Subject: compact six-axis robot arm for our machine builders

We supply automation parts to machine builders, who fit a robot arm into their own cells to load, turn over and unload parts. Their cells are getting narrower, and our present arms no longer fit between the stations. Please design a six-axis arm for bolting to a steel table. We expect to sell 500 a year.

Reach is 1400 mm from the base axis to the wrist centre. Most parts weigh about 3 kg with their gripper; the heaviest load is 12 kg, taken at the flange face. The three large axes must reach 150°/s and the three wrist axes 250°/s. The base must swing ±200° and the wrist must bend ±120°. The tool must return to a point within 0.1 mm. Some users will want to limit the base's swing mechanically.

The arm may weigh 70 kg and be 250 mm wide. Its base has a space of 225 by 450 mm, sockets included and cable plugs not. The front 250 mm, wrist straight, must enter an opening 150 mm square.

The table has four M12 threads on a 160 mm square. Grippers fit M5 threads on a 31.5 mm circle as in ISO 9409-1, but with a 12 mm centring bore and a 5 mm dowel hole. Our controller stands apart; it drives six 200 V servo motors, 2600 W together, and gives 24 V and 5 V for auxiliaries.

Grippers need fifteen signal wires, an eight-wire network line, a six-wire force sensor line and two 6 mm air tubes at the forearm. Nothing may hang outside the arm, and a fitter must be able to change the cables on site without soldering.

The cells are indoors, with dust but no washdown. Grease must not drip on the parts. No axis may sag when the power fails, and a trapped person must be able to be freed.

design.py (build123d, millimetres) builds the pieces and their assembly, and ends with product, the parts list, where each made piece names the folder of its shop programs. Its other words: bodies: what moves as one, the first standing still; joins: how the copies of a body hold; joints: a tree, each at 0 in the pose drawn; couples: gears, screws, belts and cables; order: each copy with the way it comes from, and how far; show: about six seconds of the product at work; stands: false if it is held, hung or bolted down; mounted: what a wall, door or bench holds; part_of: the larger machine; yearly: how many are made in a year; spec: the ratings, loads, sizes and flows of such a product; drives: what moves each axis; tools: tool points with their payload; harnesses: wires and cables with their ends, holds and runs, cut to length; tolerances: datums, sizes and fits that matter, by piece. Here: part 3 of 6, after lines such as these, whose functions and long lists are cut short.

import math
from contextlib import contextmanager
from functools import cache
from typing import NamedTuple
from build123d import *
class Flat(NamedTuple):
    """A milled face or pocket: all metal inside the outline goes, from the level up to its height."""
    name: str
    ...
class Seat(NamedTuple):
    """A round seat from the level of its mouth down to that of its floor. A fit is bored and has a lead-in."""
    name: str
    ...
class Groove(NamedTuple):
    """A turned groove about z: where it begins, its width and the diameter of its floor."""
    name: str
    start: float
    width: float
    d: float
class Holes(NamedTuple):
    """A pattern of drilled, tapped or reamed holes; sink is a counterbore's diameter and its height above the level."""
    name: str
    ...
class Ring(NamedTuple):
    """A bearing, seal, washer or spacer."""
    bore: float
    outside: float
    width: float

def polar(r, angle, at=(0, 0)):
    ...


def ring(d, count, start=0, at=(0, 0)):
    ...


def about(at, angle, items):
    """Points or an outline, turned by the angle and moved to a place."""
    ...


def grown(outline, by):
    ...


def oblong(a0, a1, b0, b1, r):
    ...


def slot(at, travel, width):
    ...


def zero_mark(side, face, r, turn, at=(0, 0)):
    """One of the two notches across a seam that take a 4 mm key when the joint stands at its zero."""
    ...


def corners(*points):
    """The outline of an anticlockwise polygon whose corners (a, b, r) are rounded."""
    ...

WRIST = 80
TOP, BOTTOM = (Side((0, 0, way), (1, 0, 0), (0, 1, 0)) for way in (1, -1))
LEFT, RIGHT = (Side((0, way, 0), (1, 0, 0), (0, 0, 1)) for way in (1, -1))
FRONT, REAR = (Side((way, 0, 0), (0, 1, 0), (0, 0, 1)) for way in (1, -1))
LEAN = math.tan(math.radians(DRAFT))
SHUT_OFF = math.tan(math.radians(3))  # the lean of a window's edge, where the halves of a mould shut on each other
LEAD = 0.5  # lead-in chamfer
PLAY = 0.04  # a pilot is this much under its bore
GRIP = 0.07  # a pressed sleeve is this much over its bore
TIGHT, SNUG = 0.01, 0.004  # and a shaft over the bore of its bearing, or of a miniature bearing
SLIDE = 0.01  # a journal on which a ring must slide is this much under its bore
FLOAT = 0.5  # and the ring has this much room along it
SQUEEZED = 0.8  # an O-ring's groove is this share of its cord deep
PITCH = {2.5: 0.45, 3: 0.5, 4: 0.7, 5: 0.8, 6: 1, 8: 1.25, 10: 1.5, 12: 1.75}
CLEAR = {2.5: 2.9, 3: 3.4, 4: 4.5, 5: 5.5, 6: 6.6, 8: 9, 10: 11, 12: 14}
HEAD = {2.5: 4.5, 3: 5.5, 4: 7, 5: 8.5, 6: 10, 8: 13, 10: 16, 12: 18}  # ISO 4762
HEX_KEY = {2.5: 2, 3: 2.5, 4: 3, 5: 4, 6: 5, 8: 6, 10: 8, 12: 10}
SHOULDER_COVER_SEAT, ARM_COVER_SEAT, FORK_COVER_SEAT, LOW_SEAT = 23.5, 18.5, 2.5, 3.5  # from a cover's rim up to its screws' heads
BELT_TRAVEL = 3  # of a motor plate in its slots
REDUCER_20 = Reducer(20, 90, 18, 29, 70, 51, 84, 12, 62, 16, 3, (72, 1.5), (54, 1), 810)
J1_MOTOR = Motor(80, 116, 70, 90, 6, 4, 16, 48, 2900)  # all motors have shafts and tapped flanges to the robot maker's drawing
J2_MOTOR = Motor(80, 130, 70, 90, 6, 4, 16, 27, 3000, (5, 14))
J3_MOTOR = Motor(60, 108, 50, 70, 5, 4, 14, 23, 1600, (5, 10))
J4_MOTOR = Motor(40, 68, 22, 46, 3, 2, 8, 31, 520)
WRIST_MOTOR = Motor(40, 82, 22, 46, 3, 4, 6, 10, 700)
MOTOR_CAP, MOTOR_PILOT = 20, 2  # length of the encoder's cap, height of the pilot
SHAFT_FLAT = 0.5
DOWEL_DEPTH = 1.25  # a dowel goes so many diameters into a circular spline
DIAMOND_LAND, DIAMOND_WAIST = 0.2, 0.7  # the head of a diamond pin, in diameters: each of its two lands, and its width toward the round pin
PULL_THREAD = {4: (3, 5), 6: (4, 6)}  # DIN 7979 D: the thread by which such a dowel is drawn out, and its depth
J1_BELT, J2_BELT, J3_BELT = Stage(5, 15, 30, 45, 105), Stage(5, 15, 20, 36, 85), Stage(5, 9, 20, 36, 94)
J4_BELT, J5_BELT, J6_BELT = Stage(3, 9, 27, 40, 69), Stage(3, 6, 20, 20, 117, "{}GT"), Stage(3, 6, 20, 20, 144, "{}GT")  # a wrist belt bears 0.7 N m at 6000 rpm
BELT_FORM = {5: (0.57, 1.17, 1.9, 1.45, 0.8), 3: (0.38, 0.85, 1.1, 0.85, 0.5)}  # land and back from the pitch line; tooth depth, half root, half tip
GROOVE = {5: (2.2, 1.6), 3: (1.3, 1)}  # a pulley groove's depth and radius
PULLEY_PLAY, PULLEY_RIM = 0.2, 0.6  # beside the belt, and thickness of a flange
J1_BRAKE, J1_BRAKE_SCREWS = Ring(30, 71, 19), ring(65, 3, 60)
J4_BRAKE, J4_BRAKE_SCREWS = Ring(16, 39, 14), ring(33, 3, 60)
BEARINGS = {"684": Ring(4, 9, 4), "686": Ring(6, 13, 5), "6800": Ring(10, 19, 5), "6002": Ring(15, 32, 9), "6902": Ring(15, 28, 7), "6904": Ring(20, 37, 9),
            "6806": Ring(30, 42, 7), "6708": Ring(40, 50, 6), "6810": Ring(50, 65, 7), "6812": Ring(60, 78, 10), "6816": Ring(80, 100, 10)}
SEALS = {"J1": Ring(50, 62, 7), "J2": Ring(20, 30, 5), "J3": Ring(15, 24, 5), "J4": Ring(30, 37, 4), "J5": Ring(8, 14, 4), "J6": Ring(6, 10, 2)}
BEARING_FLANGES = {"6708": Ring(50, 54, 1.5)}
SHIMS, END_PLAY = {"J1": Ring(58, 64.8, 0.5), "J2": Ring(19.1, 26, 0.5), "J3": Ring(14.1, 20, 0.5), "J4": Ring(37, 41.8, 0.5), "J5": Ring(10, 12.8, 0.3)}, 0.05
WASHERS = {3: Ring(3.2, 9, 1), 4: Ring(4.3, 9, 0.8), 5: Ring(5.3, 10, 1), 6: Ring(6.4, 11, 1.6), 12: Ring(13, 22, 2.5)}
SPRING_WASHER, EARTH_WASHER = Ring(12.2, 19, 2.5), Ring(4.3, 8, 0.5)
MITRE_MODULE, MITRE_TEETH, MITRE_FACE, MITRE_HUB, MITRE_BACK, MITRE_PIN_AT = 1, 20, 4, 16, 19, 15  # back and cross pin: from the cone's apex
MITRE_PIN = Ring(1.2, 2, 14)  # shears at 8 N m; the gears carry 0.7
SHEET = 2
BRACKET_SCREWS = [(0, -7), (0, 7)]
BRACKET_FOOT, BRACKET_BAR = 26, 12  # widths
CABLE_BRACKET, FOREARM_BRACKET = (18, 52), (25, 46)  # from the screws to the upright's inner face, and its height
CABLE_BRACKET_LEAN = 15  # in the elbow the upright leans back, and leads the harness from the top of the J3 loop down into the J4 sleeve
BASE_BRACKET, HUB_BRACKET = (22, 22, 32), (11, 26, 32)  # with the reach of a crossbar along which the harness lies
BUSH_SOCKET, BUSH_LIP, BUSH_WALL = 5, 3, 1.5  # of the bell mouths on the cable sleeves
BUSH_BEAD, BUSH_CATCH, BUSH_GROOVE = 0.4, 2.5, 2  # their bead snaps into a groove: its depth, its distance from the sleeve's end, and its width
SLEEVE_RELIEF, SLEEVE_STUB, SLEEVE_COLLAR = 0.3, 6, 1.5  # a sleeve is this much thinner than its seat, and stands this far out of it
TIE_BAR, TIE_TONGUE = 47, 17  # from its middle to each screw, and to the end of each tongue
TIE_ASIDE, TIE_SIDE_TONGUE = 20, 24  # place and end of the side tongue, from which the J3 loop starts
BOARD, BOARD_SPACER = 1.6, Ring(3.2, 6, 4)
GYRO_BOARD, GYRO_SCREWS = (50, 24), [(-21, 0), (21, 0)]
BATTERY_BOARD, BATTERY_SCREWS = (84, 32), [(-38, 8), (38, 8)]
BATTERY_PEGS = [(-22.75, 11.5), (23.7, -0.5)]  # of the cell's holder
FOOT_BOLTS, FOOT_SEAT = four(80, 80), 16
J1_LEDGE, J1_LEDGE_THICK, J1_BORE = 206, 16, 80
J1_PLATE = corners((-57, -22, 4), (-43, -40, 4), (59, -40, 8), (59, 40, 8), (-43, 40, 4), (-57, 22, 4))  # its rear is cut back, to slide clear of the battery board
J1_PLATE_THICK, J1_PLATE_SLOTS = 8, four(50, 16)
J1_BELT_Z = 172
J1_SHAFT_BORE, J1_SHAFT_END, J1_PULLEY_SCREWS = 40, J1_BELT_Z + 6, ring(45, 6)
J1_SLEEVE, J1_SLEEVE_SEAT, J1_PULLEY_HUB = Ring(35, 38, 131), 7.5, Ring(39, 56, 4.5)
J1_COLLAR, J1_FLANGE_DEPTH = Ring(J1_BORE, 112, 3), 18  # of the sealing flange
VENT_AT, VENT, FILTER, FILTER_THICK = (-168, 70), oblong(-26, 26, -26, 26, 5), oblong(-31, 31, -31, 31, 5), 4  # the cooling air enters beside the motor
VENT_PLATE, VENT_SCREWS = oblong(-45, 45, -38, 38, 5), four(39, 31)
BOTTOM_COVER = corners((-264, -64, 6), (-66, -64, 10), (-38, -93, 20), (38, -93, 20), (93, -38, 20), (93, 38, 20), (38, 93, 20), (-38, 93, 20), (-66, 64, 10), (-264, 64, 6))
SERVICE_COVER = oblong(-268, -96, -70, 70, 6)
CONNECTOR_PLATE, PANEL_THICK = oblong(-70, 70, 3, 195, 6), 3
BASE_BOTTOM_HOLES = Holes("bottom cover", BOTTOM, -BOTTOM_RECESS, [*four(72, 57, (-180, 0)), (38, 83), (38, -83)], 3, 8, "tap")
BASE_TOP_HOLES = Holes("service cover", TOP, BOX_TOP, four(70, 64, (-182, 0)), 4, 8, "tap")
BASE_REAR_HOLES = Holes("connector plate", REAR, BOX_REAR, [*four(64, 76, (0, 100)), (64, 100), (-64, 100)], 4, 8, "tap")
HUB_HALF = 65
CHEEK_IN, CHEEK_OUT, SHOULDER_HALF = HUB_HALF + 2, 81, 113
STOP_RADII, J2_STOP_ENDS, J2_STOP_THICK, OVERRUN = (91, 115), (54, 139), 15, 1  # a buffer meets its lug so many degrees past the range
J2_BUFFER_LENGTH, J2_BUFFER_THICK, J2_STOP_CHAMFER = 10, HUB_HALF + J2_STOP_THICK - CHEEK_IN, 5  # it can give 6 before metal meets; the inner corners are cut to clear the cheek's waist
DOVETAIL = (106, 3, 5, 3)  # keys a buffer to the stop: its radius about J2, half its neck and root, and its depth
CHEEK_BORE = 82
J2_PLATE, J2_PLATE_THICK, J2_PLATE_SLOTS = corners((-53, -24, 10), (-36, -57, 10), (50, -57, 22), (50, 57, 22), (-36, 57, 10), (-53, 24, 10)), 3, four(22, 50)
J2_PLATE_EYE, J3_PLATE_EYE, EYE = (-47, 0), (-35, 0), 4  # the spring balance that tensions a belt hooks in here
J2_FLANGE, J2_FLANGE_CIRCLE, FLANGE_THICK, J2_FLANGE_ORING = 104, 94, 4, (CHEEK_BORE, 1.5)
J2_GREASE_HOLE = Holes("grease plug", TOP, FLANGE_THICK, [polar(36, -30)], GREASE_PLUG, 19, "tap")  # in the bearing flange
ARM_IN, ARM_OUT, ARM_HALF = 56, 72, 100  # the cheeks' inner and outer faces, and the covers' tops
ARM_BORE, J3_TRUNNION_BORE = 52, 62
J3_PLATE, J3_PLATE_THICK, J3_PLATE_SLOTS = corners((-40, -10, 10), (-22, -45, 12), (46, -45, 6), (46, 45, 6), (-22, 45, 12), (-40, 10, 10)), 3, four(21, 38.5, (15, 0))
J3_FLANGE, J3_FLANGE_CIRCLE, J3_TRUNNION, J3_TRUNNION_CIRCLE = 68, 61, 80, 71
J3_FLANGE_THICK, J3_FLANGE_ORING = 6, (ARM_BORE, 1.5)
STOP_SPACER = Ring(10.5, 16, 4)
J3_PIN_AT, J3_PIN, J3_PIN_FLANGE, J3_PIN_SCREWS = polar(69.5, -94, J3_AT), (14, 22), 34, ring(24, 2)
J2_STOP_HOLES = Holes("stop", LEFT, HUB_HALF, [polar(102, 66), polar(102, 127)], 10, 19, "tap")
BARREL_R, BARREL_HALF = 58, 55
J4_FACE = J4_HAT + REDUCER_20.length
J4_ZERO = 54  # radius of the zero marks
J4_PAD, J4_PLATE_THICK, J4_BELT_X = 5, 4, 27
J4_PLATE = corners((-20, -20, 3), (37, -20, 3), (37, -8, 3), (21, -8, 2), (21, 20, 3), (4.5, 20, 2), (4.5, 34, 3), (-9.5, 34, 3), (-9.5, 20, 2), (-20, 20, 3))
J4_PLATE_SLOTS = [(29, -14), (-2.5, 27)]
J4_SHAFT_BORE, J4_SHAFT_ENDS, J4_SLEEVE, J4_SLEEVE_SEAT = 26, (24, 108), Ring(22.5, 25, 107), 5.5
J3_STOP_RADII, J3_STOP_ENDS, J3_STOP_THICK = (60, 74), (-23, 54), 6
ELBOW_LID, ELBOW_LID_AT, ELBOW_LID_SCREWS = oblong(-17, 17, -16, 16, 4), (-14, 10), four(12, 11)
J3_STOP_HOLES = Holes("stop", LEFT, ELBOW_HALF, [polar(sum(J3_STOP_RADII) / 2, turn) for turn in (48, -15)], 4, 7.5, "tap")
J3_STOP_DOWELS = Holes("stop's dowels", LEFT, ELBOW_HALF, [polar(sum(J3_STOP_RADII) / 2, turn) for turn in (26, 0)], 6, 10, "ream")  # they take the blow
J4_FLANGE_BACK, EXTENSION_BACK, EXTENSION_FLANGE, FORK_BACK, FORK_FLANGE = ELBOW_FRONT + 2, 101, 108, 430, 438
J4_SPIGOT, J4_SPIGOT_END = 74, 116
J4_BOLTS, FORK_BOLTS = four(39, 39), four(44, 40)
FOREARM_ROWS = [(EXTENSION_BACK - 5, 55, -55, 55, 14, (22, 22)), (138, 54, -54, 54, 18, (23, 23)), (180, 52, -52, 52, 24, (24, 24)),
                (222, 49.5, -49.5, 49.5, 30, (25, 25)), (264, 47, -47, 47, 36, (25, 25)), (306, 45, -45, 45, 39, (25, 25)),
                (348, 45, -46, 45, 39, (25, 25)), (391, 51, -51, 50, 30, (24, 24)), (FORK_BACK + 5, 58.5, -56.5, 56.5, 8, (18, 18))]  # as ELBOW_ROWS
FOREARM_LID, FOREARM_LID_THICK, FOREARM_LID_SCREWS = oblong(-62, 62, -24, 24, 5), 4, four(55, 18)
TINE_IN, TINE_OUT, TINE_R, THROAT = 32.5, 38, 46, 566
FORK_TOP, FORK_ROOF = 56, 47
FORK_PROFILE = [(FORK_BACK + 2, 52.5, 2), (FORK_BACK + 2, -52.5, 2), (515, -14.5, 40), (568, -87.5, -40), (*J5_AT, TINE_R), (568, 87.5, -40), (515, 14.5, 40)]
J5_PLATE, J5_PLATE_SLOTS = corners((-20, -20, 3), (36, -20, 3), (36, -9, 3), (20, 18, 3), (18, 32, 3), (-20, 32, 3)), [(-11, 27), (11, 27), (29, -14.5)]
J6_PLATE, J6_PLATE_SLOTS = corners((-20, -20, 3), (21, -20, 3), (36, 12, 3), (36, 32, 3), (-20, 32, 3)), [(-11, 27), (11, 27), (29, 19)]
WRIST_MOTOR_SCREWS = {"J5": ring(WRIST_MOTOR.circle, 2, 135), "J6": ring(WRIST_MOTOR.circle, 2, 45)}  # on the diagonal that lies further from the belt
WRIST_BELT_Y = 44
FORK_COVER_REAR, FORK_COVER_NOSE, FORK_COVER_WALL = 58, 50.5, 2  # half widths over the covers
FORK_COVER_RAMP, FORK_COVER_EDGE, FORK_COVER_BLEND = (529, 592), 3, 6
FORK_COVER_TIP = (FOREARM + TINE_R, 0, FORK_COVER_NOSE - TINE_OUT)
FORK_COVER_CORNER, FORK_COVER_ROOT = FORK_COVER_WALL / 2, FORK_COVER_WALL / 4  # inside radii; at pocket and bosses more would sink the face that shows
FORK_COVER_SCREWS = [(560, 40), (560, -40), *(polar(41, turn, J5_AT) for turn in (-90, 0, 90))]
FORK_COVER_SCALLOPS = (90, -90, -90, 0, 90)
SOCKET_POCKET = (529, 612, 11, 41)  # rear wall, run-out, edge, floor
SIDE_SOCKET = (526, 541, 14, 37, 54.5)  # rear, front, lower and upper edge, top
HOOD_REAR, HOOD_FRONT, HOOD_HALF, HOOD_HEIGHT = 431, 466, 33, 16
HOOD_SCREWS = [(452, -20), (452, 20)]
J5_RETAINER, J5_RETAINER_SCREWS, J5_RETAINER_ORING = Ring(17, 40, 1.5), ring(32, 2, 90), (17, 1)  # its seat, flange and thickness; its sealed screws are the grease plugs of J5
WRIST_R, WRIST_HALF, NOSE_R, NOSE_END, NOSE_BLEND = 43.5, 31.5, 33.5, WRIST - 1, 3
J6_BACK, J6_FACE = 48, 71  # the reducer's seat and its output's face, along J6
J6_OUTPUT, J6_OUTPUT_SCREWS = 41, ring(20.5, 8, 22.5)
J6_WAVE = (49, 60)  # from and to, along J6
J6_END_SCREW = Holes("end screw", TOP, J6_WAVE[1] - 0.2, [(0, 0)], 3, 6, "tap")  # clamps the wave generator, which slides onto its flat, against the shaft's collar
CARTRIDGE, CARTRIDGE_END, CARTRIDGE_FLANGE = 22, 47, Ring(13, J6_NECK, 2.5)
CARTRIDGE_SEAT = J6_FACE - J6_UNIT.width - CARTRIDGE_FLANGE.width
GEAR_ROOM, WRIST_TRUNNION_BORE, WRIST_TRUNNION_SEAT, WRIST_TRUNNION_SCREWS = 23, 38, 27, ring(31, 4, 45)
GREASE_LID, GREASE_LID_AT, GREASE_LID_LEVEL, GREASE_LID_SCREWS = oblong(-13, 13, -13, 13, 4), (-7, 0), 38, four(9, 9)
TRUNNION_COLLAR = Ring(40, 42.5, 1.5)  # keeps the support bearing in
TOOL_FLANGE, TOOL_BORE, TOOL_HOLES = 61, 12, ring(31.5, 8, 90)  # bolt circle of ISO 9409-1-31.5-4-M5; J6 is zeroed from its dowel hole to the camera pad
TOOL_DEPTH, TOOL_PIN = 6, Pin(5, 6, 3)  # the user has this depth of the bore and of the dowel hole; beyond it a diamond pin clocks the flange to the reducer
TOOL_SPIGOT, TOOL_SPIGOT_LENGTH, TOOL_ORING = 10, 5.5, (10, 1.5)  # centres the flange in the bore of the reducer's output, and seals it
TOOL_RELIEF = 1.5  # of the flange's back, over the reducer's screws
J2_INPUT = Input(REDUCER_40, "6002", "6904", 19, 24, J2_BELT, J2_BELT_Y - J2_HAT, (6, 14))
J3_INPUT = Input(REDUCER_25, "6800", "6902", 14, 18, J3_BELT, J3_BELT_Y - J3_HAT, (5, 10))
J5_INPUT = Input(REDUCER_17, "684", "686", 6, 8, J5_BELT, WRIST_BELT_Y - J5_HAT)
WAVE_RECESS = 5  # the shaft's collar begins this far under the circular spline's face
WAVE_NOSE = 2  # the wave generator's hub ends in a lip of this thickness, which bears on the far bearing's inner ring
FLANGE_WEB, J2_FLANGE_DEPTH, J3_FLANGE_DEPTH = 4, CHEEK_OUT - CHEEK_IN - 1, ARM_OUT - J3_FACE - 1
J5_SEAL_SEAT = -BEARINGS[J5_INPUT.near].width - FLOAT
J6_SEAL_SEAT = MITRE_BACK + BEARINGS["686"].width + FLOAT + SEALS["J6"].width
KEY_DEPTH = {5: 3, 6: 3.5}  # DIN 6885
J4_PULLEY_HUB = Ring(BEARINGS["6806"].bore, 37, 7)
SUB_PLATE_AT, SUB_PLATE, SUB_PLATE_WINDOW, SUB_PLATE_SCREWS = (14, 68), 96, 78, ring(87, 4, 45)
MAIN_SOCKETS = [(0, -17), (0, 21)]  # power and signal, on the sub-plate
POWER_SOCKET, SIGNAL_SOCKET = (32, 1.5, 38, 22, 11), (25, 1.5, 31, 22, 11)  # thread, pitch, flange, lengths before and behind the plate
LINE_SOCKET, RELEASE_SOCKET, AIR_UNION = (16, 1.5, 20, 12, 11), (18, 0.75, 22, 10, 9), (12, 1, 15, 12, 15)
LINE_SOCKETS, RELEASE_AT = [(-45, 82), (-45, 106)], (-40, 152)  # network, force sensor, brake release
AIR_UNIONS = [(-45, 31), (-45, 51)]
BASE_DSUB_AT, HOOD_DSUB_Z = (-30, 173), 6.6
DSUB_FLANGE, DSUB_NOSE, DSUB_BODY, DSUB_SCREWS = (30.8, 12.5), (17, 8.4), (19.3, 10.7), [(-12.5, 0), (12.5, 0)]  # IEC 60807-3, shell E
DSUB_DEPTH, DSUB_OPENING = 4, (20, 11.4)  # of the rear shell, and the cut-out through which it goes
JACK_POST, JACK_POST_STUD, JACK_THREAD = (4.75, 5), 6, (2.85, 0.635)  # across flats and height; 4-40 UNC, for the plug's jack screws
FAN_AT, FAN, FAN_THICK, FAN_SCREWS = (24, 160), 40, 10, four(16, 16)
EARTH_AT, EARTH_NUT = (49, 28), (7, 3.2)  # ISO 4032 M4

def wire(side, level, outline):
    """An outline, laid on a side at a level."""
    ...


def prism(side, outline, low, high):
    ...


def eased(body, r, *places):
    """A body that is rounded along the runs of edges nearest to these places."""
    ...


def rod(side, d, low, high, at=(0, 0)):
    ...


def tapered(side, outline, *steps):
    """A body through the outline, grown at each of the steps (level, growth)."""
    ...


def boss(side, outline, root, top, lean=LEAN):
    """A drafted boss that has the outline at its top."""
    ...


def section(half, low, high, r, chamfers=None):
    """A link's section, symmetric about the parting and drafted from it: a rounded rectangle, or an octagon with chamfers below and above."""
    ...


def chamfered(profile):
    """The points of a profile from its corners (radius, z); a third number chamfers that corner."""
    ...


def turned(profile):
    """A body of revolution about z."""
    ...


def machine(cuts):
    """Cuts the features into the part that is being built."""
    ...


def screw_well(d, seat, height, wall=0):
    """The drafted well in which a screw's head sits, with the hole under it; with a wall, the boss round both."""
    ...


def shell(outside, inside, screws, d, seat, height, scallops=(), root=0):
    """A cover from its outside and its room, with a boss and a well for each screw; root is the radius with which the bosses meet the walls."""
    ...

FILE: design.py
def fork_cover_blocks(inset=0):
    """Plan, roof, flanks and pocket of the fork cover's outside, or of its room: x as on the forearm, y up on the right cover, z outward from the seat."""
    rear, nose = FORK_COVER_REAR - TINE_OUT - inset, FORK_COVER_NOSE - TINE_OUT - inset
    back, (ramp, flat), (wall, run_out, edge, floor) = FORK_FLANGE + 1.5, FORK_COVER_RAMP, SOCKET_POCKET
    shoulder, blend, low = 38 - 0.4 * inset, FORK_COVER_BLEND - inset, floor - TINE_OUT - inset
    plan = tapered(TOP, grown([(back + 4, 50.5, 4), (back + 4, -50.5, 4), *FORK_PROFILE[2:]], -inset), (0, 0), (rear + 1, -(rear + 1) * LEAN))
    roof = prism(LEFT, corners((420, -5, 0), (710, -5, 0), (710, nose, 0), (flat, nose, 150), (ramp, rear, 10), (420, rear, 0)), -60, 60)
    flanks = prism(FRONT, corners((-shoulder - 30, rear - 30, 0), (shoulder + 30, rear - 30, 0), (shoulder, rear, blend), (-shoulder, rear, blend)), 420, 710)
    pocket = tapered(TOP, grown(corners((wall, -70, 1), (run_out + 10, -70, 1), (run_out + 10, -edge, 25), (wall, -edge, 1)), inset), (0, 0), (25, 25 * LEAN))
    return plan, roof, flanks, pocket & prism(LEFT, corners((500, low, 0), (570, low, 60), (run_out + 14, nose + 3, 0), (run_out + 14, 30, 0), (500, 30, 0)), -80, 80)


def fork_cover_body():
    (plan, roof, flanks, pocket), (wall, _, edge, _) = fork_cover_blocks(), SOCKET_POCKET
    with BuildPart() as body:
        add(eased(plan & roof, FORK_COVER_EDGE, FORK_COVER_TIP))
        add(flanks, mode=Mode.INTERSECT)
        add(eased(pocket, FORK_COVER_ROOT, (wall + 20, -edge, 0)), mode=Mode.SUBTRACT)
    return body.part


def fork_cover_room():
    """Its corners are rounded along the flanks, under the roof, and round the pocket."""
    (plan, roof, flanks, pocket), (wall, _, edge, _) = fork_cover_blocks(FORK_COVER_WALL), SOCKET_POCKET
    walls = eased(plan & flanks, FORK_COVER_CORNER, *[(wall - 50, way * FORK_TOP, 5) for way in (1, -1)])
    room = eased(walls - pocket, FORK_COVER_ROOT, (wall + 20, -FORK_ROOF, 2)) & eased(walls & roof, FORK_COVER_CORNER, FORK_COVER_TIP)
    return eased(room, FORK_COVER_ROOT, (wall + 20, -edge, FORK_COVER_REAR - TINE_OUT))


def make_fork_cover():
    """Serves on both sides, turned over about J4, so that its pocket is high on the left and low on the right."""
    with BuildPart() as cover:
        add(shell(fork_cover_body(), fork_cover_room(), FORK_COVER_SCREWS, 3, FORK_COVER_SEAT, 22, FORK_COVER_SCALLOPS, FORK_COVER_ROOT))
        add(fork_cover_windows(), mode=Mode.SUBTRACT)
    return cover.part


def fork_cover_windows():
    """The socket's window, and the notches for the fork's bolts."""
    rear, front, low, high, top = SIDE_SOCKET
    window = boss(TOP, oblong(rear, front + 0.5, -high - 0.5, -low + 0.5, 0.5), 0, top - TINE_OUT + 0.6, SHUT_OFF)
    return [window, *[boss(TOP, oblong(FORK_BACK, FORK_FLANGE + 7, y - 16, y + 16, 4), 0, 22, SHUT_OFF) for y in (-50.5, 50.5)]]


# ---------------------------------------------------------------- turned and milled pieces
# A turned piece is a profile of corners (radius, z, chamfer) and the features that the mill adds.

def turned_piece(profile, cuts=()):
    with BuildPart() as piece:
        with BuildSketch(Plane.XZ):
            with BuildLine():
                Polyline(chamfered(profile), close=True)
            make_face()
        revolve(axis=Axis.Z)
        machine(cuts)
    return piece.part


def stepped(*steps):
    """The profile of a solid shaft from its steps (diameter, from, to)."""
    profile = [(0, steps[0][1])]
    for before, (d, start, end), after in zip(((0,), *steps), steps, (*steps[1:], (0,))):
        profile += [(d / 2, start, *[0.3] * (d > before[0])), (d / 2, end, *[0.3] * (d > after[0]))]
    return profile + [(0, steps[-1][2])]


def shaft_flat(d, start, end):
    return Flat("flat", FRONT, d / 2 - SHAFT_FLAT, oblong(-d, d, start, end, 1.6), 1)


def pulley_half(stage):
    return stage.width / 2 + PULLEY_PLAY + PULLEY_RIM


def key_places(shaft):
    return shaft.reducer.length - WAVE_RECESS - shaft.key[1] / 2 - 2, shaft.belt


def keyway(side, d, key, z):
    width, length = key
    return Flat("keyway", side, d / 2 - KEY_DEPTH[width], about((0, z), 90, slot((0, 0), length - width, width)), KEY_DEPTH[width] + 0.2)


def input_shaft(shaft, shim=0):
    """Slides by hand into the wave generator and the far bearing; its collar shuts the wave generator's hub in against that bearing."""
    far, near, face = BEARINGS[shaft.far], BEARINGS[shaft.near], shaft.reducer.length
    collar, shoulder, end = face - WAVE_RECESS + shim, shaft.belt - pulley_half(shaft.stage), shaft.belt + pulley_half(shaft.stage)
    inner = [(far.bore - SLIDE, -far.width, WAVE_NOSE + FLOAT), (shaft.seat - SLIDE, WAVE_NOSE + FLOAT, collar)]
    if not shaft.key:
        return stepped(*inner, (shaft.collar, collar, face + 0.5), (near.bore + SNUG, face + 0.5, end)), [shaft_flat(shaft.seat, -0.5, collar - 0.5), shaft_flat(near.bore, shoulder, end + 1)]
    keyways = [keyway(FRONT, shaft.seat, shaft.key, z) for z in key_places(shaft)]
    return stepped(*inner, (shaft.collar, collar, face + 1), (near.bore + TIGHT, face + 1, shoulder), (shaft.seat, shoulder, end + 1.5)), keyways


def seal_seat(bearing, depth):
    """In a bearing flange, the floor of the lip seal's seat, which lies beyond the bearing and the web that takes the thrust."""
    return bearing.width + END_PLAY - depth + FLANGE_WEB


def bearing_flange(joint, flange, thick, bore, depth, bearing, screws, d, *cuts):
    """Carries the input bearing and the lip seal in a cheek; z = 0 is the cheek's outer face."""
    pilot, seal, floor = (bore - PLAY) / 2, SEALS[joint].outside / 2, seal_seat(bearing, depth)
    top = floor + SEALS[joint].width
    return [(bearing.outside / 2, -depth, LEAD), (pilot, -depth, LEAD), (pilot, 0), (flange / 2, 0, LEAD), (flange / 2, thick, LEAD), (seal + 6, thick), (seal + 6, top, 0.3), (seal, top, LEAD),
            (seal, floor), (seal - 1.5, floor), (seal - 1.5, floor - FLANGE_WEB), (bearing.outside / 2, floor - FLANGE_WEB)
            ], [Holes("screws", TOP, thick, screws, CLEAR[d], thick + 0.5), *cuts]


def j5_bearing_retainer():
    """Carries the input bearing, its shim and, inside the wave generator's recess, the lip seal; z = 0 is the tine's outer face."""
    (bore, flange, thick), bearing, seal, shim = J5_RETAINER, BEARINGS[J5_INPUT.near], SEALS["J5"], SHIMS["J5"]
    pilot, nose, floor = (bore - PLAY) / 2, J5_SEAL_SEAT - seal.width, END_PLAY + shim.width
    return [(seal.outside / 2, nose, 0.3), (pilot, nose, 0.3), (pilot, 0), (flange / 2, 0), (flange / 2, thick, 0.3), (shim.bore / 2, thick), (shim.bore / 2, floor),
            (bearing.outside / 2, floor), (bearing.outside / 2, J5_SEAL_SEAT), (seal.outside / 2, J5_SEAL_SEAT)
            ], [Holes("screws", TOP, thick, J5_RETAINER_SCREWS, CLEAR[3], thick + 0.5)]


def trunnion(flange, seat, bearing, depth, screws):
    """The hollow journal on which a link's right side runs, and through which the harness passes. The reducer locates the link, so this bearing floats."""
    journal, bore, pilot, shoulder = (bearing.bore - SLIDE) / 2, bearing.bore / 2 - 5, (seat - PLAY) / 2, bearing.width + 2 * FLOAT - depth
    return [(bore, -depth, 2), (journal, -depth, LEAD), (journal, shoulder), (pilot, shoulder, 0.3), (pilot, 0), (flange / 2, 0, LEAD), (flange / 2, FLANGE_THICK, LEAD), (bore, FLANGE_THICK, 2)
            ], [Holes("screws", TOP, FLANGE_THICK, screws, CLEAR[4], FLANGE_THICK + 0.5)]


def cable_sleeve(size, seat):
    """Shields the harness from a hollow input shaft; it is pressed into its seat up to a collar, and has a groove for the bush on each end."""
    bore, r, grip, collar, end = size.bore / 2, (size.outside - SLEEVE_RELIEF) / 2, (size.outside + GRIP) / 2, size.outside / 2 + 1.5, size.width - SLEEVE_STUB
    return [(bore, 0, 0.3), (r, 0, 0.3), (r, end - seat - SLEEVE_COLLAR), (collar, end - seat - SLEEVE_COLLAR), (collar, end - seat), (grip, end - seat),
            (grip, end - 0.5), (r, end + 0.5), (r, size.width, 0.3), (bore, size.width, 0.3)
            ], [Groove("bush", start, BUSH_GROOVE, 2 * (r - BUSH_BEAD)) for start in (BUSH_CATCH, size.width - BUSH_CATCH - BUSH_GROOVE)]


def tip_radius(stage, teeth):
    return stage.radius(teeth) - BELT_FORM[stage.pitch][0]


def grooves(stage, teeth, level, height):
    (depth, r), tip = GROOVE[stage.pitch], tip_radius(stage, teeth)
    return [Flat("groove", TOP, level, about((0, 0), 360 * k / teeth, [(tip - depth + r, 0, r), (tip + 2 * r, 0, 1.25 * r)]), height) for k in range(teeth)]


def j1_pulley():
    """z = 0 is the belt's middle; the hollow shaft enters from above."""
    half, tip, pilot, floor = J1_BELT.width / 2 + 1, tip_radius(J1_BELT, J1_BELT.driven), BEARINGS["6810"].bore / 2, J1_SHAFT_END - J1_BELT_Z
    bore, hub, length = J1_PULLEY_HUB
    return [(bore / 2, -half - length), (hub / 2, -half - length, LEAD), (hub / 2, -half), (tip, -half), (tip, half), (pilot, half, LEAD), (pilot, floor), (J1_SHAFT_BORE / 2, floor)
            ], [*grooves(J1_BELT, J1_BELT.driven, -half - 0.3, 2 * half + 0.6), Holes("screws", TOP, floor, J1_PULLEY_SCREWS, CLEAR[3], floor + half + length + 0.3)]


def j4_pulley():
    """z = 0 is the belt's middle; the hub with its set screws is below, and a lip above stops on the shaft's end."""
    half, tip, (bore, hub, length) = J4_BELT.width / 2, tip_radius(J4_BELT, J4_BELT.driven), J4_PULLEY_HUB
    lip, floor = J4_SHAFT_BORE / 2 + 0.5, J4_BELT_X - J4_SHAFT_ENDS[0]
    return [(bore / 2, -half - length, LEAD), (hub / 2, -half - length, LEAD), (hub / 2, -half), (tip, -half), (tip, half), (lip, half), (lip, floor), (bore / 2, floor)
            ], [*grooves(J4_BELT, J4_BELT.driven, -half, 2 * half), *[Holes("set screw", side, hub / 2, [(0, -half - length / 2)], 3, 6, "tap") for side in (FRONT, LEFT)]]


def j1_sealing_flange():
    """z = 0 is the ledge; the circular spline clamps its collar."""
    bearing, seal, pilot, depth = BEARINGS["6810"], SEALS["J1"], (J1_BORE - PLAY) / 2, J1_FLANGE_DEPTH
    floor = -bearing.width - END_PLAY - SHIMS["J1"].width
    return [(seal.outside / 2, -depth, LEAD), (pilot, -depth, LEAD), (pilot, -J1_COLLAR.width), (J1_COLLAR.outside / 2, -J1_COLLAR.width, LEAD), (J1_COLLAR.outside / 2, 0, LEAD),
            (bearing.outside / 2, 0, LEAD), (bearing.outside / 2, floor), (28.5, floor), (28.5, seal.width - depth), (seal.outside / 2, seal.width - depth)], []


def two_bearings(start, end):
    """The inside of a sleeve with a 686 bearing at each end, from its far end back."""
    _, outside, width = BEARINGS["686"]
    r = outside / 2
    return [(r, end, 0.3), (r, end - width), (r - 1, end - width), (r - 1, start + width), (r, start + width), (r, start, 0.3)]


def wrist_trunnion():
    """z runs along J5 from the wrist's centre to the right."""
    nose, pilot, journal = GEAR_ROOM / 2 - 0.5, (WRIST_TRUNNION_BORE - PLAY) / 2, (TRUNNION_COLLAR.bore - SLIDE) / 2
    collar, end, seal = TRUNNION_COLLAR.outside / 2, TINE_OUT + TRUNNION_COLLAR.width, SEALS["J6"].outside / 2
    (mouth, *_), outer_seat, (relief, _), (_, shoulder), *inner_seat = two_bearings(MITRE_BACK, TINE_OUT)
    between = [(relief, outer_seat[1]), (relief, outer_seat[1] - 1), (seal - 1, outer_seat[1] - 1), (seal - 1, J6_SEAL_SEAT), (seal, J6_SEAL_SEAT), (seal, shoulder, 0.3)]
    return [(nose, MITRE_BACK, LEAD), (nose, WRIST_TRUNNION_SEAT), (pilot, WRIST_TRUNNION_SEAT, LEAD), (pilot, WRIST_HALF + 0.2), (journal, WRIST_HALF + 0.2, 0.3),
            (journal, TINE_OUT + FLOAT), (collar, TINE_OUT + FLOAT), (collar, end, 0.3), (mouth, end, 0.3), outer_seat, *between, *inner_seat
            ], [Holes("screws", TOP, TINE_OUT - 3.5, WRIST_TRUNNION_SCREWS, CLEAR[3], 8, sink=(6, 3.5 + TRUNNION_COLLAR.width))]


def j6_cartridge():
    """z runs along J6 from the wrist's centre; the reducer clamps its flange."""
    r, flange, face = (CARTRIDGE - PLAY) / 2, CARTRIDGE_FLANGE.outside / 2, CARTRIDGE_SEAT + CARTRIDGE_FLANGE.width
    return [(r, MITRE_BACK, LEAD), (r, CARTRIDGE_SEAT), (flange, CARTRIDGE_SEAT, LEAD), (flange, face, 0.3), (r, face), (r, CARTRIDGE_END, LEAD), *two_bearings(MITRE_BACK, CARTRIDGE_END)], []


def gear_shaft(collar, seat, end, fit, *cuts):
    """A mitre gear is pinned to its inner end; z runs from the wrist's centre."""
    d = BEARINGS["686"].bore
    return stepped((d + SNUG, 8.5, collar), (d + 2, collar, seat), (d + fit, seat, end)), [
        Holes("cross pin", FRONT, d / 2, [(0, MITRE_PIN_AT)], MITRE_PIN.outside, d + 0.2), shaft_flat(d, seat + 0.5, end + 1), *cuts]


def tool_flange():
    """z = 0 is the reducer's output face. Beyond that face the back is relieved, and runs 1.5 clear of the reducer's screws."""
    face, r, seat, spigot = WRIST - J6_FACE, TOOL_FLANGE / 2, J6_OUTPUT / 2, (TOOL_SPIGOT - SLIDE) / 2
    return [(0, -TOOL_SPIGOT_LENGTH), (spigot, -TOOL_SPIGOT_LENGTH, LEAD), (spigot, 0), (seat, 0), (seat, TOOL_RELIEF), (r, TOOL_RELIEF, 0.3), (r, face, 0.8),
            (TOOL_BORE / 2, face, LEAD), (TOOL_BORE / 2, face - TOOL_DEPTH), (0, face - TOOL_DEPTH)
            ], [Holes("screws", TOP, face - 3.5, J6_OUTPUT_SCREWS, CLEAR[3], 6, sink=(6, 3.5)), Holes("tool", TOP, face, TOOL_HOLES[1:], 5, face + 1.6, "tap"),
                Holes("dowel", TOP, face, TOOL_HOLES[:1], TOOL_PIN.d, face + 1, "ream")]


TURNED = {
    "J1 sealing flange": j1_sealing_flange(),
    "J1 pulley": j1_pulley(),
    "J1 cable sleeve": cable_sleeve(J1_SLEEVE, J1_SLEEVE_SEAT),
    "J2 input shaft": input_shaft(J2_INPUT, SHIMS["J2"].width),
    "J2 bearing flange": bearing_flange("J2", J2_FLANGE, FLANGE_THICK, CHEEK_BORE, J2_FLANGE_DEPTH, BEARINGS[J2_INPUT.near], ring(J2_FLANGE_CIRCLE, 6), 4, J2_GREASE_HOLE),
    "J2 trunnion": trunnion(J2_FLANGE, CHEEK_BORE, BEARINGS["6816"], CHEEK_OUT - HUB_HALF + BEARINGS["6816"].width, ring(J2_FLANGE_CIRCLE, 6)),
    "J3 input shaft": input_shaft(J3_INPUT, SHIMS["J3"].width),
    "J3 bearing flange": bearing_flange("J3", J3_FLANGE, J3_FLANGE_THICK, ARM_BORE, J3_FLANGE_DEPTH, BEARINGS[J3_INPUT.near], ring(J3_FLANGE_CIRCLE, 4), 3),
    "J3 trunnion": trunnion(J3_TRUNNION, J3_TRUNNION_BORE, BEARINGS["6812"], ARM_OUT - BARREL_HALF + BEARINGS["6812"].width, ring(J3_TRUNNION_CIRCLE, 6)),
    "J3 stop pin": (stepped((J3_PIN[0] - PLAY, -J3_PIN[1], 0), (J3_PIN_FLANGE, 0, FLANGE_THICK)), [Holes("screws", TOP, FLANGE_THICK, J3_PIN_SCREWS, CLEAR[4], FLANGE_THICK + 0.5)]),
    "J4 pulley": j4_pulley(),
    "J4 cable sleeve": cable_sleeve(J4_SLEEVE, J4_SLEEVE_SEAT),
    "J5 input shaft": input_shaft(J5_INPUT),
    "J5 bearing retainer": j5_bearing_retainer(),
    "Wrist trunnion": wrist_trunnion(),
    "Cross shaft": gear_shaft(TINE_OUT, WRIST_BELT_Y - pulley_half(J6_BELT), WRIST_BELT_Y + pulley_half(J6_BELT), TIGHT),
    "J6 cartridge": j6_cartridge(),
    "J6 input shaft": gear_shaft(CARTRIDGE_END, J6_WAVE[0], J6_END_SCREW.level, -SLIDE, J6_END_SCREW),
    "Tool flange": tool_flange(),
}


def make_j1_sealing_flange():
    return turned_piece(*TURNED["J1 sealing flange"])


def make_j1_pulley():
    return turned_piece(*TURNED["J1 pulley"])


def make_j1_cable_sleeve():
    return turned_piece(*TURNED["J1 cable sleeve"])


def make_j2_input_shaft():
    return turned_piece(*TURNED["J2 input shaft"])


def make_j2_bearing_flange():
    return turned_piece(*TURNED["J2 bearing flange"])


def make_j2_trunnion():
    return turned_piece(*TURNED["J2 trunnion"])


def make_j3_input_shaft():
    return turned_piece(*TURNED["J3 input shaft"])


def make_j3_bearing_flange():
    return turned_piece(*TURNED["J3 bearing flange"])


def make_j3_trunnion():
    return turned_piece(*TURNED["J3 trunnion"])


def make_j3_stop_pin():
    return turned_piece(*TURNED["J3 stop pin"])


def make_j4_pulley():
    return turned_piece(*TURNED["J4 pulley"])


def make_j4_cable_sleeve():
    return turned_piece(*TURNED["J4 cable sleeve"])


def make_j5_input_shaft():
    return turned_piece(*TURNED["J5 input shaft"])


def make_j5_bearing_retainer():
    return turned_piece(*TURNED["J5 bearing retainer"])


def make_wrist_trunnion():
    return turned_piece(*TURNED["Wrist trunnion"])


def make_cross_shaft():
    return turned_piece(*TURNED["Cross shaft"])


def make_j6_cartridge():
    return turned_piece(*TURNED["J6 cartridge"])


def make_j6_input_shaft():
    return turned_piece(*TURNED["J6 input shaft"])


def make_tool_flange():
    return turned_piece(*TURNED["Tool flange"])


J4_FLANGE_OUTLINE = section(*FOREARM_ROWS[0][1:])
J4_SPLINE_HOLES = Holes("circular spline", FRONT, J4_FACE + 8, REDUCER_20.spline_points, CLEAR[3], 9, sink=(6, J4_SPIGOT_END - J4_FACE - 8))
J4_BOLT_HOLES = Holes("extension", FRONT, EXTENSION_BACK, J4_BOLTS, 6, EXTENSION_BACK - J4_FLANGE_BACK + 2, "tap")
J4_SHIM_SEAT = J4_FACE + BEARINGS["6806"].width + END_PLAY + SHIMS["J4"].width
J4_FRONT_SEAL_SEAT = J4_SHIM_SEAT + FLOAT + SEALS["J4"].width
J4_FLANGE_CUTS = [
    Seat("room of the reducer", REAR, -J4_FLANGE_BACK, -J4_FACE + 2, REDUCER_20.outside + 2),
    Seat("circular spline", REAR, -J4_FACE + 2, -J4_FACE, REDUCER_20.spline, True),
    Seat("input bearing", REAR, -J4_FACE, -J4_SHIM_SEAT, BEARINGS["6806"].outside, True),
    Seat("shaft seal", REAR, -J4_SHIM_SEAT, -J4_FRONT_SEAL_SEAT, SEALS["J4"].outside, True),
    Seat("relief", REAR, -J4_FRONT_SEAL_SEAT, J4_SLEEVE_SEAT - J4_SPIGOT_END, SEALS["J4"].outside - 3),
    Seat("cable sleeve", REAR, J4_SLEEVE_SEAT - J4_SPIGOT_END, -J4_SPIGOT_END - 0.5, J4_SLEEVE.outside, True),
    zero_mark(REAR, -J4_FLANGE_BACK, J4_ZERO, 90),
    J4_SPLINE_HOLES, J4_BOLT_HOLES,
]


def make_j4_flange():
    with BuildPart() as flange:
        add(prism(FRONT, J4_FLANGE_OUTLINE, J4_FLANGE_BACK, EXTENSION_BACK))
        add(rod(FRONT, J4_SPIGOT - 2 * PLAY, EXTENSION_BACK, J4_SPIGOT_END))
        chamfer(flange.faces().sort_by(Axis.X)[-1].edges(), LEAD)
        machine(J4_FLANGE_CUTS)
    return flange.part


J1_PLATE_CUTS = [
    Seat("motor's pilot", BOTTOM, 0, -MOTOR_PILOT - 0.5, J1_MOTOR.pilot, True),
    Seat("shaft", BOTTOM, 0, -J1_PLATE_THICK - 0.5, J1_MOTOR.shaft + 8),
    *[Flat("slot", BOTTOM, -J1_PLATE_THICK - 0.5, slot(at, BELT_TRAVEL, CLEAR[6]), J1_PLATE_THICK + 0.5) for at in J1_PLATE_SLOTS],
    Holes("motor", BOTTOM, 0, J1_MOTOR.points, CLEAR[6], J1_PLATE_THICK + 0.5),
    Holes("brake", TOP, J1_PLATE_THICK, J1_BRAKE_SCREWS, 3, 7, "tap"),
]


def arch(half, height):
    """A low arch on the line b = 0, with feet of 1.5."""
    rise = height - 1.5
    r = (half ** 2 + rise ** 2) / (2 * rise) * 0.9
    return [(-half, 0, 0), (half, 0, 0), (half - 0.1, 1.5, 0), (0, height - r, r), (-half + 0.1, 1.5, 0)]


HOOD_SEAT = 3
HOOD_DSUB_HOLES = Holes("D-sub", FRONT, HOOD_FRONT, about((0, HOOD_DSUB_Z), 0, DSUB_SCREWS), 3, 6, "tap")


def connector_holder_skin():
    rows = [(HOOD_REAR, HOOD_HALF - 6, 5), ((HOOD_REAR + HOOD_FRONT) / 2, HOOD_HALF - 1.5, 12), (HOOD_FRONT, HOOD_HALF, HOOD_HEIGHT)]
    with BuildPart() as skin:
        add(Solid.make_loft([wire(FRONT, x, arch(half, height)) for x, half, height in rows]))
        with Locations(*HOOD_SCREWS):
            add(screw_well(3, HOOD_SEAT, HOOD_HEIGHT), mode=Mode.SUBTRACT)
    return skin.part


def connector_holder_room():
    """The way of the wires, which widens at the front for the socket's rear shell."""
    half, roof = DSUB_OPENING[0] / 2, HOOD_DSUB_Z + DSUB_OPENING[1] / 2
    with BuildPart() as room:
        add(prism(LEFT, corners((HOOD_REAR + 6, 0, 0), (HOOD_FRONT, 0, 0), (HOOD_FRONT, 11.5, 0), (HOOD_FRONT - 10, 11.5, 8), (HOOD_REAR + 6, 4.5, 2)), -9.2, 9.2))
        add(prism(FRONT, corners((-half, 0, 0), (half, 0, 0), (half, roof, 1.5), (-half, roof, 1.5)), HOOD_FRONT - DSUB_DEPTH, HOOD_FRONT))
    return room.part


def make_connector_holder():
    with BuildPart() as hood:
        add(connector_holder_skin())
        add(connector_holder_room(), mode=Mode.SUBTRACT)
        machine([HOOD_DSUB_HOLES])
    return hood.part


# ---------------------------------------------------------------- laser-cut pieces

class Plate(NamedTuple):
    """A flat piece: its outline, the openings that the laser cuts, and what is drilled or milled afterwards."""
    thickness: float
    outline: list
    openings: list
    drilled: tuple = ()


def bores(points, d):
    return [[(*at, d / 2)] for at in points]


def tapped(name, thickness, points, d):
    return Holes(name, TOP, thickness, points, d, thickness + 2 * PITCH[d], "tap")

def motor_plate(thickness, outline, motor, slots, d, points=None, drilled=(), eyes=()):
    return Plate(thickness, outline, bores([(0, 0)], motor.pilot + 0.3) + bores(points or motor.points, CLEAR[motor.screw]) + bores(eyes, EYE) + [slot(at, BELT_TRAVEL, CLEAR[d]) for at in slots], drilled)


def sector(radii, ends, r):
    """A curved bar about the origin, between two radii and two angles, with corners of radius r."""
    inner, outer = radii[0] + r + 0.05, radii[1] - r + 0.05
    corner = lambda radius, end, way: (*polar(radius, end + way * math.degrees(r / radius)), r)
    return [corner(inner, ends[0], 1), corner(outer, ends[0], 1), (0, 0, radii[1]), corner(outer, ends[1], -1), corner(inner, ends[1], -1), (0, 0, -radii[0])]


def dovetail(r):
    """The corners of the key between the J2 stop and a buffer, from the outside inward; the buffer's face lies on b = 0."""
    a, neck, root, depth = DOVETAIL
    return [(a + neck, -J2_BUFFER_LENGTH, r), (a + root, -J2_BUFFER_LENGTH - depth, r), (a - root, -J2_BUFFER_LENGTH - depth, r), (a - neck, -J2_BUFFER_LENGTH, r)]


def j2_stop_outline():
    """A curved bar whose two ends lie a buffer's length behind their angles."""
    (inner, outer), back, r = STOP_RADII, -J2_BUFFER_LENGTH, 1
    on_rim = lambda radius, b: (math.sqrt((radius + 0.05) ** 2 - b ** 2), b, r)
    face = corners((outer, back, 0), *dovetail(0.6), (inner + J2_STOP_CHAMFER, back, r), (inner, back - J2_STOP_CHAMFER, 0), (outer, 2 * back, 0))[1:-2]
    end = [on_rim(outer - r, back - r), *face, on_rim(inner + r, back - J2_STOP_CHAMFER - r)]
    return [*about((0, 0), J2_STOP_ENDS[0], [(a, -b, r) for a, b, r in end[::-1]]), (0, 0, outer), *about((0, 0), J2_STOP_ENDS[1], end), (0, 0, -inner)]


def dsub_opening(at):
    a, b = (size / 2 for size in DSUB_OPENING)
    return about(at, 0, oblong(-a, a, -b, b, 1.5))


TIE_BAR_HALF = [(TIE_BAR + 5, -5, 4), (TIE_BAR + 5, 5, 4),
                *[(x + side, y, 2) for x, end in ((0, TIE_TONGUE), (-TIE_ASIDE, TIE_SIDE_TONGUE)) for side, y in ((5, 5), (5, end), (-5, end), (-5, 5))]]
PLATES = {
    "J1 motor plate": Plate(J1_PLATE_THICK, J1_PLATE, [], J1_PLATE_CUTS),
    "J2 motor plate": motor_plate(J2_PLATE_THICK, J2_PLATE, J2_MOTOR, J2_PLATE_SLOTS, 5, eyes=[J2_PLATE_EYE]),
    "J3 motor plate": motor_plate(J3_PLATE_THICK, J3_PLATE, J3_MOTOR, J3_PLATE_SLOTS, 4, eyes=[J3_PLATE_EYE]),
    "J4 motor plate": motor_plate(J4_PLATE_THICK, J4_PLATE, J4_MOTOR, J4_PLATE_SLOTS, 4, drilled=(tapped("brake", J4_PLATE_THICK, J4_BRAKE_SCREWS, 3),)),
    "J5 motor plate": motor_plate(SHEET, J5_PLATE, WRIST_MOTOR, J5_PLATE_SLOTS, 3, WRIST_MOTOR_SCREWS["J5"]),
    "J6 motor plate": motor_plate(SHEET, J6_PLATE, WRIST_MOTOR, J6_PLATE_SLOTS, 3, WRIST_MOTOR_SCREWS["J6"]),
    "J2 stop": Plate(J2_STOP_THICK, j2_stop_outline(), [], (Holes("screws", TOP, J2_STOP_THICK, J2_STOP_HOLES.points, STOP_SPACER.bore, J2_STOP_THICK + 0.5),)),
    "J3 stop": Plate(J3_STOP_THICK, sector(J3_STOP_RADII, J3_STOP_ENDS, 3), [], (Holes("screws", BOTTOM, -4, J3_STOP_HOLES.points, CLEAR[4], 3, sink=(7.5, 4)),
                     J3_STOP_DOWELS._replace(side=BOTTOM, level=0, depth=J3_STOP_THICK + 0.5))),
    "Bottom cover": Plate(SHEET, BOTTOM_COVER, bores(BASE_BOTTOM_HOLES.points, CLEAR[3])),
    "Service cover": Plate(SHEET, SERVICE_COVER, bores(BASE_TOP_HOLES.points, CLEAR[4])),
    "Connector plate": Plate(PANEL_THICK, CONNECTOR_PLATE, [
        *bores(BASE_REAR_HOLES.points, CLEAR[4]), *bores([SUB_PLATE_AT], SUB_PLATE_WINDOW), *bores(LINE_SOCKETS, LINE_SOCKET[0] + 0.3), *bores(AIR_UNIONS, AIR_UNION[0] + 0.3),
        *bores([RELEASE_AT], RELEASE_SOCKET[0] + 0.3), dsub_opening(BASE_DSUB_AT), *bores(about(FAN_AT, 0, FAN_SCREWS), CLEAR[3]),
        *[slot((FAN_AT[0], FAN_AT[1] + 6 * k), 30 - 3 * k * k, 3.5) for k in range(-2, 3)]],
        (tapped("sub-plate", PANEL_THICK, about(SUB_PLATE_AT, 0, SUB_PLATE_SCREWS), 3), tapped("D-sub", PANEL_THICK, about(BASE_DSUB_AT, 0, DSUB_SCREWS), 3), tapped("earth", PANEL_THICK, [EARTH_AT], 4))),
    "Connector sub-plate": Plate(SHEET, [(0, 0, SUB_PLATE / 2)], bores(SUB_PLATE_SCREWS, CLEAR[3]) + [[(*at, size[0] / 2 + 0.15)] for at, size in zip(MAIN_SOCKETS, (POWER_SOCKET, SIGNAL_SOCKET))]),
    "Vent plate": Plate(SHEET, VENT_PLATE, bores(VENT_SCREWS, CLEAR[4]) + [slot((0, 6 * k), 48, 3.5) for k in range(-4, 5)]),
    "Elbow lid": Plate(SHEET, ELBOW_LID, bores(ELBOW_LID_SCREWS, CLEAR[3])),
    "Forearm lid": Plate(FOREARM_LID_THICK, FOREARM_LID, bores(FOREARM_LID_SCREWS, CLEAR[3])),
    "Grease lid": Plate(SHEET, GREASE_LID, bores(GREASE_LID_SCREWS, CLEAR[3])),
    "Socket plate": Plate(1, arch(HOOD_HALF, HOOD_HEIGHT), [dsub_opening((0, HOOD_DSUB_Z)), *bores(HOOD_DSUB_HOLES.points, CLEAR[3])]),
    "Tie bar": Plate(SHEET, corners(*TIE_BAR_HALF, *about((0, 0), 180, TIE_BAR_HALF)), bores(ring(2 * TIE_BAR, 2), CLEAR[4])),
}


def flat_piece(plate):
    with BuildPart() as piece:
        with BuildSketch():
            add(Face(wire(TOP, 0, plate.outline)))
            for opening in plate.openings:
                add(Face(wire(TOP, 0, opening)), mode=Mode.SUBTRACT)
        extrude(amount=plate.thickness)
        machine(plate.drilled)
    return piece.part


def make_j1_motor_plate():
    return flat_piece(PLATES["J1 motor plate"])


def make_j2_motor_plate():
    return flat_piece(PLATES["J2 motor plate"])


def make_j3_motor_plate():
    return flat_piece(PLATES["J3 motor plate"])


def make_j4_motor_plate():
    return flat_piece(PLATES["J4 motor plate"])


def make_j5_motor_plate():
    return flat_piece(PLATES["J5 motor plate"])


def make_j6_motor_plate():
    return flat_piece(PLATES["J6 motor plate"])


def make_j2_stop():
    return flat_piece(PLATES["J2 stop"])


def make_j3_stop():
    return flat_piece(PLATES["J3 stop"])


def make_bottom_cover():
    return flat_piece(PLATES["Bottom cover"])


def make_service_cover():
    return flat_piece(PLATES["Service cover"])


def make_connector_plate():
    return flat_piece(PLATES["Connector plate"])


def make_connector_sub_plate():
    return flat_piece(PLATES["Connector sub-plate"])


def make_vent_plate():
    return flat_piece(PLATES["Vent plate"])


def make_elbow_lid():
    return flat_piece(PLATES["Elbow lid"])


def make_forearm_lid():
    return flat_piece(PLATES["Forearm lid"])


def make_grease_lid():
    return flat_piece(PLATES["Grease lid"])


def make_socket_plate():
    return flat_piece(PLATES["Socket plate"])


def make_tie_bar():
    return flat_piece(PLATES["Tie bar"])


BRACKET_TOE, BRACKET_HEAD = 6, 8  # the wide part of a bracket's foot reaches this far from its screws; height of its crossbar


def upright(reach, lean):
    """Turns a bracket's upright about the middle of its bend."""
    bend = Pos(reach - SHEET, 0, 2 * SHEET)
    return bend * Rot(0, -lean, 0) * bend.inverse()


def bracket(reach, height, arm=BRACKET_FOOT / 2, lean=0):
    """An angle to which the harness is tied; the screws are at x = 0."""
    with BuildPart() as angle:
        with BuildSketch(Plane.YZ.offset(reach - SHEET)) as bar:
            Rectangle(BRACKET_BAR, SHEET, align=(Align.CENTER, Align.MIN))
        extrude(amount=SHEET - reach)
        revolve(bar.sketch, Axis((reach - SHEET, 0, 2 * SHEET), (0, -1, 0)), 90 + lean)
        with BuildSketch():
            RectangleRounded(2 * BRACKET_TOE, BRACKET_FOOT, 2)
        extrude(amount=SHEET)
        with Locations(*BRACKET_SCREWS):
            Hole(CLEAR[4] / 2)
        for outline in (oblong(-BRACKET_BAR / 2, BRACKET_BAR / 2, 2 * SHEET, height, 0), oblong(-arm, BRACKET_FOOT / 2, height - BRACKET_HEAD, height, 2)):
            add(upright(reach, lean) * prism(FRONT, outline, reach, reach + SHEET))
    return angle.part


def make_cable_bracket():
    return bracket(*CABLE_BRACKET, lean=CABLE_BRACKET_LEAN)


def make_base_bracket():
    return bracket(*BASE_BRACKET)


def make_hub_bracket():
    return bracket(*HUB_BRACKET)


def make_forearm_bracket():
    return bracket(*FOREARM_BRACKET)


def bare_board(size, screws, pegs=()):
    with BuildPart() as board:
        with BuildSketch():
            Rectangle(*size)
            with Locations(*screws):
                Circle(BOARD_SPACER.bore / 2, mode=Mode.SUBTRACT)
            for at in pegs:
                with Locations(at):
                    Circle(1.3, mode=Mode.SUBTRACT)
        extrude(amount=BOARD)
    return board.part


def make_gyro_board():
    return bare_board(GYRO_BOARD, GYRO_SCREWS)


def make_battery_board():
    return bare_board(BATTERY_BOARD, BATTERY_SCREWS, BATTERY_PEGS)


# ---------------------------------------------------------------- bought parts

UP, DOWN = (Align.CENTER, Align.CENTER, Align.MIN), (Align.CENTER, Align.CENTER, Align.MAX)


def make_ring(size):
    with BuildPart() as part:
        Cylinder(size.outside / 2, size.width, align=UP)
        Hole(size.bore / 2)
    return part.part


def make_screw(d, length):
    with BuildPart() as screw:
        add(turned([(0, -length), (d / 2, -length, 0.12 * d), (d / 2, 0), (HEAD[d] / 2, 0), (HEAD[d] / 2, d, 0.1 * d), (0, d)]))
        with BuildSketch(Plane.XY.offset(d)):
            RegularPolygon(HEX_KEY[d] / 2, 6, major_radius=False)
        extrude(amount=-0.55 * d, mode=Mode.SUBTRACT)
    return screw.part


def make_button_screw(d, length):
    """ISO 7380."""
    with BuildPart() as screw:
        add(turned([(0, -length), (d / 2, -length, 0.12 * d), (d / 2, 0), (0.95 * d, 0), (0.95 * d, 0.55 * d), (0, 0.55 * d)]))
        fillet(screw.edges().sort_by(Axis.Z)[-1], 0.5 * d)
        with BuildSketch(Plane.XY.offset(0.55 * d)):
            RegularPolygon(d / 3, 6, major_radius=False)
        extrude(amount=-0.35 * d, mode=Mode.SUBTRACT)
    return screw.part


def make_jack_post():
    with BuildPart() as post:
        add(make_nut(JACK_THREAD[0], *JACK_POST))
        add(turned([(0, -JACK_POST_STUD), (1.5, -JACK_POST_STUD, 0.3), (1.5, 0.5), (0, 0.5)]))
    return post.part


def make_cable_bush(sleeve):
    """A bell mouth that snaps over a sleeve's end, which lies on z = 0. Its bead has a ramp of 15 degrees and a square back."""
    r, catch = (sleeve.outside - SLEEVE_RELIEF) / 2, -BUSH_CATCH - 0.1
    bead = [(r, catch), (r - BUSH_BEAD, catch), (r - BUSH_BEAD, catch - 0.3), (r, catch - BUSH_GROOVE + 0.2)]
    with BuildPart() as bush:
        add(turned([(r, -BUSH_SOCKET, 0.3), (r + BUSH_WALL, -BUSH_SOCKET), (r + BUSH_WALL, BUSH_LIP), (sleeve.bore / 2, BUSH_LIP), (sleeve.bore / 2, 0), (r, 0), *bead]))
        fillet(bush.edges().group_by(Axis.Z)[-1].sort_by(SortBy.RADIUS)[0], BUSH_LIP - 0.5)
    return bush.part


def make_j2_buffer():
    """Drawn about J2, with its face on y = 0."""
    inner, outer, back, cut = STOP_RADII[0] + J2_STOP_CHAMFER, STOP_RADII[1] - 0.5, -J2_BUFFER_LENGTH, J2_STOP_CHAMFER
    return flat_piece(Plate(J2_BUFFER_THICK, corners((inner, back, 0), *dovetail(0.6)[::-1], (outer, back, 0), (outer, 0, 3), (inner + cut + 1, 0, 2), (inner, -cut, 2)), []))


def make_filter_mat():
    return flat_piece(Plate(FILTER_THICK, FILTER, []))


def make_foot_bolt():
    """With its captive washers; the thread that goes on into the table is left off"""
    with BuildPart() as bolt:
        Cylinder(WASHERS[12].outside / 2, WASHERS[12].width, align=UP)
        Cylinder(SPRING_WASHER.outside / 2, WASHERS[12].width + SPRING_WASHER.width, align=UP)
        with Locations((0, 0, WASHERS[12].width + SPRING_WASHER.width)):
            add(make_screw(12, FOOT_SEAT + WASHERS[12].width + SPRING_WASHER.width))
    return bolt.part


def make_set_screw(d, length):
    with BuildPart() as screw:
        add(turned([(0, -length), (d / 2, -length, 0.12 * d), (d / 2, 0), (0, 0)]))
        with BuildSketch():
            RegularPolygon(d / 4, 6, major_radius=False)
        extrude(amount=-d / 2, mode=Mode.SUBTRACT)
    return screw.part


def make_dowel(d, length):
    return turned_piece(stepped((d, 0, length)))


def make_pull_dowel(d, length):
    return turned_piece(stepped((d + TIGHT, 0, length)), [Holes("pulling thread", TOP, length, [(0, 0)], *PULL_THREAD[d], "tap")])


def relieved(blank, d, head):
    """A pin whose head bears only on two lands, across x; along x it gives way to the distance between the holes."""
    land, waist = DIAMOND_LAND * d / 2, DIAMOND_WAIST * d / 2
    with BuildPart() as pin:
        add(blank)
        with BuildSketch():
            Circle(d)
            with BuildSketch(mode=Mode.SUBTRACT):
                Polygon((waist, 0), (land, d / 2), (-land, d / 2), (-waist, 0), (-land, -d / 2), (land, -d / 2), align=None)
                Circle((d - PLAY) / 2, mode=Mode.INTERSECT)
        extrude(amount=head + 0.2, mode=Mode.SUBTRACT)
    return pin.part


def make_diamond_pin(pin):
    return relieved(make_dowel(pin.d + TIGHT, pin.length), pin.d, pin.head)


def make_diamond_pull_pin(d, length):
    return relieved(make_pull_dowel(d, length), d, DOWEL_DEPTH * d)


def make_spring_pin(size):
    """ISO 8752, as fitted."""
    with BuildPart() as pin:
        add(turned([(size.bore / 2, 0), (size.outside / 2, 0, 0.2), (size.outside / 2, size.width, 0.2), (size.bore / 2, size.width)]))
        Box(0.2, size.outside, size.width, align=(Align.CENTER, Align.MIN, Align.MIN), mode=Mode.SUBTRACT)
    return pin.part


def make_key(width, length):
    with BuildPart() as key:
        with BuildSketch():
            SlotOverall(length, width, rotation=90)
        extrude(amount=width)
    return key.part


def make_oring(bore, cord):
    with BuildPart() as oring:
        Torus((bore + cord) / 2, cord / 2)
    return oring.part


def make_lip_seal(size):
    r, outer, width = size.bore / 2, size.outside / 2, size.width
    return turned_piece([(r + 1, 0), (outer, 0, 0.3), (outer, width, 0.3), (r + 1, width), (r, 0.6 * width), (r, 0.4 * width)])


def inner_land(size):
    """The outside diameter of a bearing's inner ring."""
    return size.bore + 0.32 * (size.outside - size.bore)


def make_bearing_ring(name, outer):
    (bore, outside, width), land = BEARINGS[name], inner_land(BEARINGS[name])
    with BuildPart() as race:
        add(make_ring(Ring(land + 0.1, outside, width) if outer else Ring(bore, land, width)))
        if outer and name in BEARING_FLANGES:
            add(Pos(0, 0, width - BEARING_FLANGES[name].width) * make_ring(BEARING_FLANGES[name]))
    return race.part


def face_groove(oring, z=0, way=1):
    """The corners of an O-ring's groove, which goes up (way 1) or down from a face."""
    bore, cord = oring
    inner, outer, floor = bore / 2 - 0.3 * cord, bore / 2 + cord, z + way * SQUEEZED * cord
    return [(inner, z), (inner, floor), (outer, floor), (outer, z)][::way]


def make_flexspline(unit):
    """The hat with its thin cup, and the outer ring of the crossed roller bearing."""
    cup, race, outer = unit.teeth / 2, unit.spline / 2 + 0.05, (unit.outside - PLAY) / 2
    return turned_piece([(cup - 1, 0), *face_groove(unit.hat_oring), (outer, 0, 0.3), (outer, unit.ring, 0.3), (race, unit.ring), (race, 2.8), (cup - 0.1, 2.8), (cup - 0.1, unit.length - 1), (cup - 1, unit.length - 1)],
                        [Holes("screws", TOP, unit.ring, unit.hat_points, CLEAR[unit.screw], unit.ring)])


def spline_thread(unit):
    return min(unit.length - 6, 22)
